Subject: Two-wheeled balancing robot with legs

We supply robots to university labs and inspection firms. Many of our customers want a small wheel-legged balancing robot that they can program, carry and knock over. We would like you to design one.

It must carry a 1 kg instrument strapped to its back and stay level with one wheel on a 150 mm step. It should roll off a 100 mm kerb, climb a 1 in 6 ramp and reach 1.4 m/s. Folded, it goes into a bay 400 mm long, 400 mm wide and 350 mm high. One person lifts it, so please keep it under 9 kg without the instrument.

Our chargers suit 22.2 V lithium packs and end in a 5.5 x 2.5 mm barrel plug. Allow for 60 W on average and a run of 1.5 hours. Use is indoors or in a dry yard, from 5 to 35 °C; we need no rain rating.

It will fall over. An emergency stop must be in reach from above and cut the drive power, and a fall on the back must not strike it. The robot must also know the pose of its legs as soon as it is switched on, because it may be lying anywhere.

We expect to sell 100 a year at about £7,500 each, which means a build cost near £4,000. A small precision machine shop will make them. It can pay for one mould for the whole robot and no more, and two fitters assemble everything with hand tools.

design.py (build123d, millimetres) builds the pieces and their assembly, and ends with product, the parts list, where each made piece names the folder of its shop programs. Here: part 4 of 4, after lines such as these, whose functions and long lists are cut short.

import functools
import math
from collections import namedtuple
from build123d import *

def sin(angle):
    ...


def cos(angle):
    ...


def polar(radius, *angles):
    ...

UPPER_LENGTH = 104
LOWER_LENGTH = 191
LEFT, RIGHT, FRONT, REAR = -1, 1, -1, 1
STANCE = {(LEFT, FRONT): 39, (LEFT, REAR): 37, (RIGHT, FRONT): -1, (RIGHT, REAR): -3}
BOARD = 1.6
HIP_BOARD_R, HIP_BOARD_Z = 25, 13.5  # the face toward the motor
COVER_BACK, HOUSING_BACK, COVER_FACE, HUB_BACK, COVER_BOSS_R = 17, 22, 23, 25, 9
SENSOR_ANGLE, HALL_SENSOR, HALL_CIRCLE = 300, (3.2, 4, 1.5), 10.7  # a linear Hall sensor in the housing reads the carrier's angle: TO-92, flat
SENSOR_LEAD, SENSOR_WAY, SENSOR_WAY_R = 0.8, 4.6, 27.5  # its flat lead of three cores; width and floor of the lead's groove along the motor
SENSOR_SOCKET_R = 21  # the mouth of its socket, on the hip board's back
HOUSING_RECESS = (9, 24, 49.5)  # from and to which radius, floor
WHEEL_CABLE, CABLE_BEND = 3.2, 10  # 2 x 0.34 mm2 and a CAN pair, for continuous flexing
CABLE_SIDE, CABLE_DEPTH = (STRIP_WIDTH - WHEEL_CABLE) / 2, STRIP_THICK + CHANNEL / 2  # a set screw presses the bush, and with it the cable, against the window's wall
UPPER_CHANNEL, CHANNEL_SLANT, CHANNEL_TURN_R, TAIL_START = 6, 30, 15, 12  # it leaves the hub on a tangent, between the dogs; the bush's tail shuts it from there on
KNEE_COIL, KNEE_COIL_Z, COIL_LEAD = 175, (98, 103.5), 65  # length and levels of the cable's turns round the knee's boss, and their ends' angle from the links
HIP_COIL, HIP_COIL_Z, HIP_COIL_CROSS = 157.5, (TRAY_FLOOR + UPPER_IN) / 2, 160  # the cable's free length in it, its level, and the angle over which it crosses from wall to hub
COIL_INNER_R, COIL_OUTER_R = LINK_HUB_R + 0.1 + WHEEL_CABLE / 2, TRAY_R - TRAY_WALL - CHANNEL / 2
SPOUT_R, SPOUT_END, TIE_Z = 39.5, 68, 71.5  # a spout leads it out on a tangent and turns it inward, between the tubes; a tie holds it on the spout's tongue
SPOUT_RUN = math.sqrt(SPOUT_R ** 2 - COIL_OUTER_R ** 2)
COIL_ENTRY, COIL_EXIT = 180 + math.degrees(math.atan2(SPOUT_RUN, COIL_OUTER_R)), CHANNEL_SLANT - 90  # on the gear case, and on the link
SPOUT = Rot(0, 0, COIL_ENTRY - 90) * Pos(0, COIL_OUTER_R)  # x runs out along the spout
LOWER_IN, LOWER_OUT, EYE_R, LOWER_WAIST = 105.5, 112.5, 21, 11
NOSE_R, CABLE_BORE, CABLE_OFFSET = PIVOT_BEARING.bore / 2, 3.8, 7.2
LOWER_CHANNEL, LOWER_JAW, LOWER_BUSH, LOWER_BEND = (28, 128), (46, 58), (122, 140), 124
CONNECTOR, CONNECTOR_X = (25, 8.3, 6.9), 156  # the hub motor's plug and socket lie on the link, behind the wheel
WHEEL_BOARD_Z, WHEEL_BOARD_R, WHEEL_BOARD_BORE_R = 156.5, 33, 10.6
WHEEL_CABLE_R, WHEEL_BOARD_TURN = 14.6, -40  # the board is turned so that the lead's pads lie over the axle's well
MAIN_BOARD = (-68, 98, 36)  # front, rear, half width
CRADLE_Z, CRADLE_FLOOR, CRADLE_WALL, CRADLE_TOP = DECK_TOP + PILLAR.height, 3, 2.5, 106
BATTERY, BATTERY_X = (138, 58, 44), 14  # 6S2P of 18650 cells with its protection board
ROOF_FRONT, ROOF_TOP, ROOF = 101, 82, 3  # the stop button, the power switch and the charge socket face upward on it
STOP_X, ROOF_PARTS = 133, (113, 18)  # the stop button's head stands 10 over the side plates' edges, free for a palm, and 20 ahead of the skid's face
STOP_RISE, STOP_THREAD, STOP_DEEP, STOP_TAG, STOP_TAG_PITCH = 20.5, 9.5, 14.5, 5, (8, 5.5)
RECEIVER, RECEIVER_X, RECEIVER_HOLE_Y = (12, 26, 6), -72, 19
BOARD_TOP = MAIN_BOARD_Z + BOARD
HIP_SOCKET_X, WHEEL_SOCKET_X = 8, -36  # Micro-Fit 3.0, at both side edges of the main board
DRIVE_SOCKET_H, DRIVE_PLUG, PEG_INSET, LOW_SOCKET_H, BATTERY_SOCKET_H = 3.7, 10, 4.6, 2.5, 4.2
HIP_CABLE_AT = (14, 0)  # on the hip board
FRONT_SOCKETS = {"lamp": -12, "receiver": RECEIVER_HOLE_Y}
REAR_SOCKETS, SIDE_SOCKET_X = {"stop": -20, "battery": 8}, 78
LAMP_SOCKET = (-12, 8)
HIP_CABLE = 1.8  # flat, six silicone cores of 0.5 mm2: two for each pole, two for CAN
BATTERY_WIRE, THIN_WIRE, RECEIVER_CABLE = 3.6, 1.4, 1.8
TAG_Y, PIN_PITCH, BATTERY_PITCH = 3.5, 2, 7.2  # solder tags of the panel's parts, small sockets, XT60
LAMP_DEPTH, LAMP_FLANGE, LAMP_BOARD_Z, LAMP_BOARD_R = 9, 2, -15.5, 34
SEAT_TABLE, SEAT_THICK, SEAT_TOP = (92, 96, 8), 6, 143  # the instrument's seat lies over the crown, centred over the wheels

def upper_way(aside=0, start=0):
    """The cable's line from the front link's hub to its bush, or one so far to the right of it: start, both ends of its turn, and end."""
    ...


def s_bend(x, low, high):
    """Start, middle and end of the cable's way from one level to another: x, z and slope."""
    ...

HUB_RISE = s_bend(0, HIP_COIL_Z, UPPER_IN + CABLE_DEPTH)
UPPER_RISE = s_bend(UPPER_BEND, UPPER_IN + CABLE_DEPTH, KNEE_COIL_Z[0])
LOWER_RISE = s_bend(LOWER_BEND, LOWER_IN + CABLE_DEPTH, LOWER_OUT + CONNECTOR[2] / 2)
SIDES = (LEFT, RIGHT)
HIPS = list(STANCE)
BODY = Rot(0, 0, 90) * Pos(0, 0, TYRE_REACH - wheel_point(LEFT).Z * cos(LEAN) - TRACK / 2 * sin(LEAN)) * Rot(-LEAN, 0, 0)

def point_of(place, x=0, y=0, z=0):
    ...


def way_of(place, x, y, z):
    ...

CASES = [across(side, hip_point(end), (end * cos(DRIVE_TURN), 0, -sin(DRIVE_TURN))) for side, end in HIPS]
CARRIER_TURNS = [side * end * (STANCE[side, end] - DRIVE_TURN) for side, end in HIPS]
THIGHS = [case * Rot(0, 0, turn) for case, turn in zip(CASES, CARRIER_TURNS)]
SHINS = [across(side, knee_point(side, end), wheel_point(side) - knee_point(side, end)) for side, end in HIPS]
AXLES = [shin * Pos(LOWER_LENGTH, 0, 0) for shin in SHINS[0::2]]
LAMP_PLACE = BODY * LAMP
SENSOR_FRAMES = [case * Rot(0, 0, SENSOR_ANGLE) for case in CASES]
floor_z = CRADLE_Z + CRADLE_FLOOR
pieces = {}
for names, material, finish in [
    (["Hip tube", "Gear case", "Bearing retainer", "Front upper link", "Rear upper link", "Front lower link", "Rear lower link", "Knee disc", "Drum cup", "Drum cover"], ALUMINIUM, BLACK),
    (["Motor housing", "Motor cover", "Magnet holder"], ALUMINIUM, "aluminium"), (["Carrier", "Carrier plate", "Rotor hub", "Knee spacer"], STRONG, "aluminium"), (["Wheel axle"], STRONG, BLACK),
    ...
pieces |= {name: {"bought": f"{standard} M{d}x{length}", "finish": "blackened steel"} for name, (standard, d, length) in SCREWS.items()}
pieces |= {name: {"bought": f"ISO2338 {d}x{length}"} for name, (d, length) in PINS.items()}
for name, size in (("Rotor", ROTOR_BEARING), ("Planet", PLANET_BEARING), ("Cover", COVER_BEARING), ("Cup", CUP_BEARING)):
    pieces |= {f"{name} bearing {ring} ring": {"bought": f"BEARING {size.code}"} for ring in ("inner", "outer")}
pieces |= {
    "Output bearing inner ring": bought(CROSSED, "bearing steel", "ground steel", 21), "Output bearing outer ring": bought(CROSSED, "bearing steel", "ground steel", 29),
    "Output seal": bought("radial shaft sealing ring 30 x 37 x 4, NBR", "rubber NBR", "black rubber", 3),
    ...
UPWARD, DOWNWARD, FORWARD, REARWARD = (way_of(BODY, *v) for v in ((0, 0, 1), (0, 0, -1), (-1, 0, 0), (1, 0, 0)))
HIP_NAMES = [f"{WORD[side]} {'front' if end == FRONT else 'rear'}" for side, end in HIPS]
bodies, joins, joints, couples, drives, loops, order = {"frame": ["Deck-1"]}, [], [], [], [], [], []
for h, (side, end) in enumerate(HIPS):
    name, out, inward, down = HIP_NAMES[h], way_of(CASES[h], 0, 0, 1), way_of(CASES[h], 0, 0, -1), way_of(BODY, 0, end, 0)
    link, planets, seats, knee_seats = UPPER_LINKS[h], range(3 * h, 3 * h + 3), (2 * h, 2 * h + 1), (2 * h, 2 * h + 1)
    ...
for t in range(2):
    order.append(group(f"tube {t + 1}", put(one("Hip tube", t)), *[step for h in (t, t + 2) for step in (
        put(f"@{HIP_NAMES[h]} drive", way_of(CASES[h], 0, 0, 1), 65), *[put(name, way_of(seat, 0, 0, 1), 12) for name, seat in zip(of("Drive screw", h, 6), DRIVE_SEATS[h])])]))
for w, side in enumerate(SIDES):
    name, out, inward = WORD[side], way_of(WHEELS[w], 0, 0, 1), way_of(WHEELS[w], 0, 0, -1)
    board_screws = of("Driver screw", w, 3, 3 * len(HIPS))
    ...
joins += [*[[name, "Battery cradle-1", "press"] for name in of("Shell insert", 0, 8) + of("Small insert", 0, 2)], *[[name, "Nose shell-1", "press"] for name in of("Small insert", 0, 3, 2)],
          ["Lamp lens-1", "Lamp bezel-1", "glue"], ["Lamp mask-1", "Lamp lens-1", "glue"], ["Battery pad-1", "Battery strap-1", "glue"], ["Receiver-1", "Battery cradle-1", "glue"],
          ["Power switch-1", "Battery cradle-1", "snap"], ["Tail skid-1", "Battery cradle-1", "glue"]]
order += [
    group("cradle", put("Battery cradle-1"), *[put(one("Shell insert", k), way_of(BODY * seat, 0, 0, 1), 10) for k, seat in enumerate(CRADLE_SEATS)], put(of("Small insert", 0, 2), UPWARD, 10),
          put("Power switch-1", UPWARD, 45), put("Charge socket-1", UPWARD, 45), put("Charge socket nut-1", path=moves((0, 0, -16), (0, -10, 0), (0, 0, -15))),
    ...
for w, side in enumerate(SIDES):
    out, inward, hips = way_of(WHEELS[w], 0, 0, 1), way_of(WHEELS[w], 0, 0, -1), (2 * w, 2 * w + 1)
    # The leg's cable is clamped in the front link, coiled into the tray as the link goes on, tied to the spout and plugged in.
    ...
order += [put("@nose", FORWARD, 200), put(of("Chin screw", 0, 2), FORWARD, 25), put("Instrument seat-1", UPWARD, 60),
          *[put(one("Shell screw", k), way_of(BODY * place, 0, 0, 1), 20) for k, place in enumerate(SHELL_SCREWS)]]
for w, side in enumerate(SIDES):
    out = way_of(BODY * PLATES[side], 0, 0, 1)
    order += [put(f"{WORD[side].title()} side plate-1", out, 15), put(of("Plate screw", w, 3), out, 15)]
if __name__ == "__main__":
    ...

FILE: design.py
    def stance(left, right, reach=0):
        """Hip values for upper links at these angles below the horizontal; reach swings the wheels forward."""
        return {f"{name} hip": (left if side == LEFT else right) + end * reach - STANCE[side, end] for name, (side, end) in zip(HIP_NAMES, HIPS)}

    def lead(d, *stops, colour="black"):
        """A cable through stops of body, frame, place in that frame and heading."""
        return {"d": d, "finish": f"{colour} rubber", "through": [[body, point_of(frame, *p), way_of(frame, *heading)] for body, frame, p, heading in stops]}

    def on_frame(d, *stops, colour="black"):
        return lead(d, *[("frame", BODY, p, heading) for p, heading in stops], colour=colour)

    def curl(body, frame, radius, z, angle, hand):
        """A stop on a turn round a frame's axis."""
        return body, frame, (*polar(radius, angle)[0], z), (-hand * sin(angle), hand * cos(angle), 0)

    def rising(body, frame, bend):
        """The stops of an S-bend along a link's channel."""
        return [(body, frame, (x, CABLE_SIDE, z), (cos(slope), 0, sin(slope))) for x, z, slope in bend]

    POLES, ALONG = {-1: "black", 1: "red"}, (1, 0, 0)
    low_z, drive_z, battery_z = (BOARD_TOP + height for height in (LOW_SOCKET_H, DRIVE_SOCKET_H, BATTERY_SOCKET_H))

    def hip_coil(case, thigh, upper, turn):
        """The stops of the cable's turns in the tray. It lies on the wall, crosses over, and lies on the hub; as the link turns, the crossing moves and the length stays."""
        wrap, fall = 720 + COIL_EXIT + turn - COIL_ENTRY, COIL_OUTER_R - COIL_INNER_R
        on_wall = (math.degrees(HIP_COIL - fall / 12) - COIL_INNER_R * wrap) / fall - HIP_COIL_CROSS / 2
        stops = []
        for angle in [0, *[110 + (wrap - 110) * k / 8 for k in range(8)]]:
            t = min(max((angle - on_wall) / HIP_COIL_CROSS, 0), 1)
            radius, slope = COIL_OUTER_R - fall * t * t * (3 - 2 * t), -6 * fall * t * (1 - t) / math.radians(HIP_COIL_CROSS)
            stops.append((thigh if angle else "frame", case * Rot(0, 0, COIL_ENTRY + angle), (radius, 0, HIP_COIL_Z), (slope, radius, 0)))
        _, before, after, _ = upper_way()
        slant, deep = upper * Rot(0, 0, CHANNEL_SLANT) * Pos(0, -COIL_INNER_R - CABLE_SIDE), HUB_RISE[-1][1]
        return [*stops, *rising(thigh, slant, HUB_RISE), (thigh, upper, (*before, deep), (*polar(1, CHANNEL_SLANT)[0], 0)), (thigh, upper, (*after, deep), ALONG)]

    def leg_cable(w):
        """A finished lead with a plug at each end, alike for both legs. Between its grips it coils in the hip's tray and round the knee's boss, more or less widely as they turn."""
        side, thigh, shin, upper, lower = SIDES[w], f"{HIP_NAMES[2 * w]} thigh", f"{HIP_NAMES[2 * w]} shin", THIGHS[2 * w], SHINS[2 * w]
        spout, knee = CASES[2 * w] * SPOUT, upper * Pos(UPPER_LENGTH, 0, 0)
        plug, tongue = Vector(WHEEL_SOCKET_X, side * (MAIN_BOARD[2] + DRIVE_PLUG), drive_z), (BODY.inverse() * spout * Pos(SPOUT_RUN, 0, SPOUT_END)).position
        down, bow = Vector(tongue.X - plug.X, 0, tongue.Z - plug.Z).normalized(), (tongue.Y - plug.Y) / 2  # a free bow, so that the plug can be drawn
        wrap = 720 - 2 * COIL_LEAD - Vector(way_of(upper, -1, 0, 0)).get_angle(Vector(way_of(lower, *ALONG)))
        coil, (low, high), outward = (KNEE_COIL + 2 * side * CABLE_SIDE) / math.radians(wrap), KNEE_COIL_Z, (0, side, 0)
        return lead(WHEEL_CABLE,
                    ("frame", BODY, (WHEEL_SOCKET_X, side * MAIN_BOARD[2], drive_z), outward), ("frame", BODY, plug, outward),
                    *[("frame", BODY, end + (down * abs(bow) + Vector(0, bow, 0)) * way, down) for end, way in ((plug, 1), (tongue, -1))],
                    *[("frame", spout, (SPOUT_RUN, 0, z), (0, 0, 1)) for z in (SPOUT_END, HIP_COIL_Z - CABLE_BEND)], ("frame", spout, (SPOUT_RUN - CABLE_BEND, 0, HIP_COIL_Z), (-1, 0, 0)),
                    *hip_coil(CASES[2 * w], thigh, upper, CARRIER_TURNS[2 * w]), *rising(thigh, upper, UPPER_RISE),
                    *[curl(thigh, knee, coil, low + (high - low) * k / 6, side * (180 - COIL_LEAD - wrap * k / 6), -side) for k in range(6)], curl(shin, lower, coil, high, side * COIL_LEAD, -side),
                    *rising(shin, lower, [*s_bend(LOWER_CHANNEL[0] + 1, high, LOWER_IN + CABLE_DEPTH), *LOWER_RISE, (CONNECTOR_X - CONNECTOR[0] / 2, LOWER_RISE[-1][1], 0)]))

    def motor_lead(w):
        """From the socket on the link, through the axle, to the pads on the wheel board's back."""
        shin, level_z = f"{HIP_NAMES[2 * w]} shin", LOWER_RISE[-1][1]
        swing = s_bend(0, CABLE_OFFSET, WHEEL_CABLE_R)
        return lead(WHEEL_CABLE, *[(shin, AXLES[w], (x, 0, level_z), ALONG) for x in (CONNECTOR_X + CONNECTOR[0] / 2 - LOWER_LENGTH, -CABLE_OFFSET - CABLE_BEND)],
                    (shin, AXLES[w], (-CABLE_OFFSET, 0, level_z + CABLE_BEND), (0, 0, 1)),
                    *[(shin, AXLES[w], (-r, 0, WHEEL_BOARD_Z - swing[-1][0] + run), (-sin(slope), 0, cos(slope))) for run, r, slope in swing])

    def hip_cable(h):
        """From the main board's edge, down between the tubes, and through the tube's window to the driver."""
        side, end = HIPS[h]
        turn, pads = MAIN_BOARD[2] + DRIVE_PLUG, BODY.inverse() * CASES[h] * Pos(*HIP_CABLE_AT, HIP_BOARD_Z - BOARD)
        (x, y, z), gap, lane = pads.position, end * 4, side * 4
        return on_frame(HIP_CABLE, *[((end * HIP_SOCKET_X, side * edge, drive_z), (0, side, 0)) for edge in (MAIN_BOARD[2], turn)],
                        ((end * HIP_SOCKET_X, side * (turn + 8), drive_z - 8), (0, 0, -1)), ((gap, side * 36, 0), (0, -side, 0)), ((gap, 3 * lane, 0), (0, -side, 0)),
                        *[((run, lane, drop), (end, 0, 0)) for run, drop in ((3 * gap, 0), (5 * gap, 0), (x - 2 * gap, z))], ((x, y, z), (0, side, 0)))

    def sensor_lead(h):
        """From the carrier's sensor, out through the housing's wall and back along its groove to the socket on the hip board."""
        groove, bend, start, end = SENSOR_WAY_R + 2, 2.5, HOUSING_RECESS[2] + HALL_SENSOR[2] / 2, (HIP_BOARD_Z + COVER_BACK) / 2 - 0.3
        return lead(SENSOR_LEAD, *[("frame", SENSOR_FRAMES[h], (r, 0, z), heading) for r, z, heading in (
            (HALL_CIRCLE + 1.5 * HALL_SENSOR[0], start, ALONG), (groove - bend, start, ALONG), (groove, start - bend, (0, 0, -1)),
            (groove, end + bend, (0, 0, -1)), (groove - bend, end, (-1, 0, 0)), (SENSOR_SOCKET_R, end, (-1, 0, 0)))])

    def stop_wire(k):
        """From a tag of the stop button, down through the cradle's window to the main board's rear edge."""
        along, wide = (hand * pitch / 2 for hand, pitch in zip([(-1, -1), (1, -1), (-1, 1), (1, 1)][k], STOP_TAG_PITCH))
        tag, y, rear = ROOF_TOP - STOP_DEEP - STOP_TAG, REAR_SOCKETS["stop"] + (k - 1.5) * PIN_PITCH, MAIN_BOARD[1]
        return on_frame(THIN_WIRE, ((STOP_X + along, wide, tag + 1), (0, 0, -1)), ((STOP_X + along - 5, wide - 3, tag - 5 - k % 2 * 4), (-1, -0.6, -0.2)),
                        ((rear + 12, y, low_z + 3), (-1, 0, -0.5)), ((rear - 2, y, low_z), (-1, 0, 0)))

    def roof_wire(side, pole):
        """From the power switch or the charge socket, down through the window and along under the cradle's floor to the main board's side."""
        x, y, high, lane = ROOF_PARTS[0] + pole * TAG_Y, ROOF_PARTS[1], CRADLE_Z - 3 - pole, MAIN_BOARD[2] + 7 + pole * PIN_PITCH / 2
        pin = SIDE_SOCKET_X - pole * PIN_PITCH / 2
        return on_frame(THIN_WIRE, ((x, side * y, ROOF_TOP - 18), (0, 0, -1)), ((x - 8, side * (y + 2), high), (-1, 0.2 * side, 0)), ((SIDE_SOCKET_X + 14 + pole, side * (y + 12), high), (-0.5, side, 0)),
                        ((pin + 6, side * lane, low_z + 2 - pole), (-1, 0, -0.5)), ((pin, side * (MAIN_BOARD[2] - 2), low_z), (0, -side, 0)), colour=POLES[pole])

    def battery_wire(pole):
        """In a bow under the roof, so that its plug can be drawn back out of the main board's socket."""
        start, end, bend = 17.5 - pole * 0.6 * BATTERY_WIRE, REAR_SOCKETS["battery"] - pole * BATTERY_PITCH / 2, 11
        x, middle = MAIN_BOARD[1] + DRIVE_PLUG, start - 11
        return on_frame(BATTERY_WIRE, ((BATTERY_X + BATTERY[0] / 2, start, 75), ALONG), ((x, middle, battery_z + 2 * bend), ALONG),
                        ((x + bend, (middle + end) / 2, battery_z + bend), (0, (end - middle) / bend, -1)), *[((run, end, battery_z), (-1, 0, 0)) for run in (x, MAIN_BOARD[1])], colour=POLES[pole])

    def lamp_wire(pole):
        """With a loop, so that the nose can be drawn off before it is unplugged."""
        aside = pole * PIN_PITCH / 2
        return lead(THIN_WIRE, ("frame", BODY, (MAIN_BOARD[0], FRONT_SOCKETS["lamp"] + aside, low_z), (-1, 0, 0)), ("frame", BODY, (-77, FRONT_SOCKETS["lamp"] + aside, low_z + 2), (-1, 0, 1)),
                    ("frame", BODY, (-83.5, FRONT_SOCKETS["lamp"] + aside, 62), (0, 0, 1)), ("frame", BODY, (-83.5, 0, 76 - aside), (0, 1, 0)),
                    ("frame", BODY, (-81.5, -LAMP_SOCKET[0] - aside, 60), (0, 0, -1)),
                    ("frame", LAMP_PLACE, (LAMP_SOCKET[0] + aside, LAMP_SOCKET[1], LAMP_BOARD_Z - BOARD - 6), (0, 0, 1)), colour=POLES[pole])

    # Rails
    #   VBAT 22.2 V, 30 A: battery, by its XT60 lead to the main board's blade fuse; the charge socket feeds it through a fuse and a diode, 2 A
    #   BUS  22.2 V, 25 A, and 55 A for the 0.15 s of a jump: VBAT through three transistors that start it softly and a relay, in series; the controller keeps the drives' sum to this
    #        a resistor empties the net between the two, so that the relay closes without current and BUS then rises in 3 ms, at 9 A
    #   VSW  22.2 V, 0.3 A: VBAT through a fuse, a damping resistor and the power switch; it feeds the relay's coil and the 5 V converter
    #   5 V 1 A: lamp board 0.15 A, receiver 0.05 A, 3.3 V regulator;  3.3 V 0.2 A: controller, inertial sensor, two CAN transceivers
    # Stop button: one contact breaks the relay's coil, the other the transistors' gates. It also clears a latch, so that twisting it out starts nothing; the controller reads it, and BUS.
    #   The latch wakes cleared at switch-on, and its inputs are held low while the controller is in reset.
    # Braking: a chopper with two resistors holds BUS under 27 V when the pack takes no charge, and a suppressor diode catches spikes.
    #   The dropped relay puts a resistor across BUS, so that the hip motors brake the body's fall onto its buffers.
    # Hip angle: the rotor's sensor repeats every 45 degrees of the link. The Hall sensor under the carrier tells the two turns apart, in any pose, as soon as BUS is up;
    #   a drive gives no torque until both agree with the curve stored at assembly. Its 3.3 V and its signal go by a lead of three cores to the hip board.
    # Falls: past 30 degrees of tilt the controller folds the legs, so that the knee discs land first; if they stay long, the tail's skid does.
    # Drives; none has a holding brake or a fan
    #   hip motors, 4.4 A, 12.6 A peak: three leads to the hip board's bridge; its angle sensor faces the shaft's magnet; a 10 A fuse, and two contacts and cores for each pole, bring BUS; two more CAN
    #   wheel motors, 2 A, 5 A peak: three leads to the wheel board's bridge; its angle sensor stands beside the encoder ring; a 5 A fuse, the leg cable and the motor's lead bring BUS and CAN
    cables = [
        *[run(w) for w in range(2) for run in (leg_cable, motor_lead)], *[run(h) for run in (hip_cable, sensor_lead) for h in range(4)], *[battery_wire(pole) for pole in POLES], *[lamp_wire(pole) for pole in POLES],
        *[stop_wire(k) for k in range(4)], *[roof_wire(side, pole) for side in SIDES for pole in POLES],
        on_frame(RECEIVER_CABLE, ((RECEIVER_X, RECEIVER[1] / 2, floor_z + RECEIVER[2] / 2), (0, 1, 0)), ((RECEIVER_X, RECEIVER_HOLE_Y, CRADLE_Z), (0, 0, -1)),
                 ((RECEIVER_X, RECEIVER_HOLE_Y, low_z + 6), (0, 0, -1)), ((RECEIVER_X + 6, RECEIVER_HOLE_Y, low_z), (1, 0, 0)))]

    product = {
        "name": "Wheel-legged balancing robot",
        "yearly": 100,
        "pieces": pieces, "bodies": bodies, "joins": joins, "joints": joints, "loops": loops, "couples": couples, "drives": drives, "cables": cables, "order": order,
        "balances": True,
        "tools": [{"on": "Instrument seat-1", "at": point_of(BODY, z=SEAT_TOP), "payload_kg": 1}],  # the instrument is strapped to its seat
        "rolls": {"along": FORWARD, "wheels": [["left wheel", "Tyre-1"], ["right wheel", "Tyre-2"]]},
        "show": [{"move": {"roll": 400}, "seconds": 1.5}, {"move": stance(65, 25), "seconds": 1.2}, {"light": True, "seconds": 0.3}, {"move": stance(33, -10), "seconds": 1.2},
                 {"move": stance(45, 8, 6), "seconds": 0.7}, {"move": {**stance(37, -2), "roll": 0}, "seconds": 1.5}],
        "spec": {"grams": 8000, "volts": 22.2, "watts": 60, "run_hours": 1.5},
    }
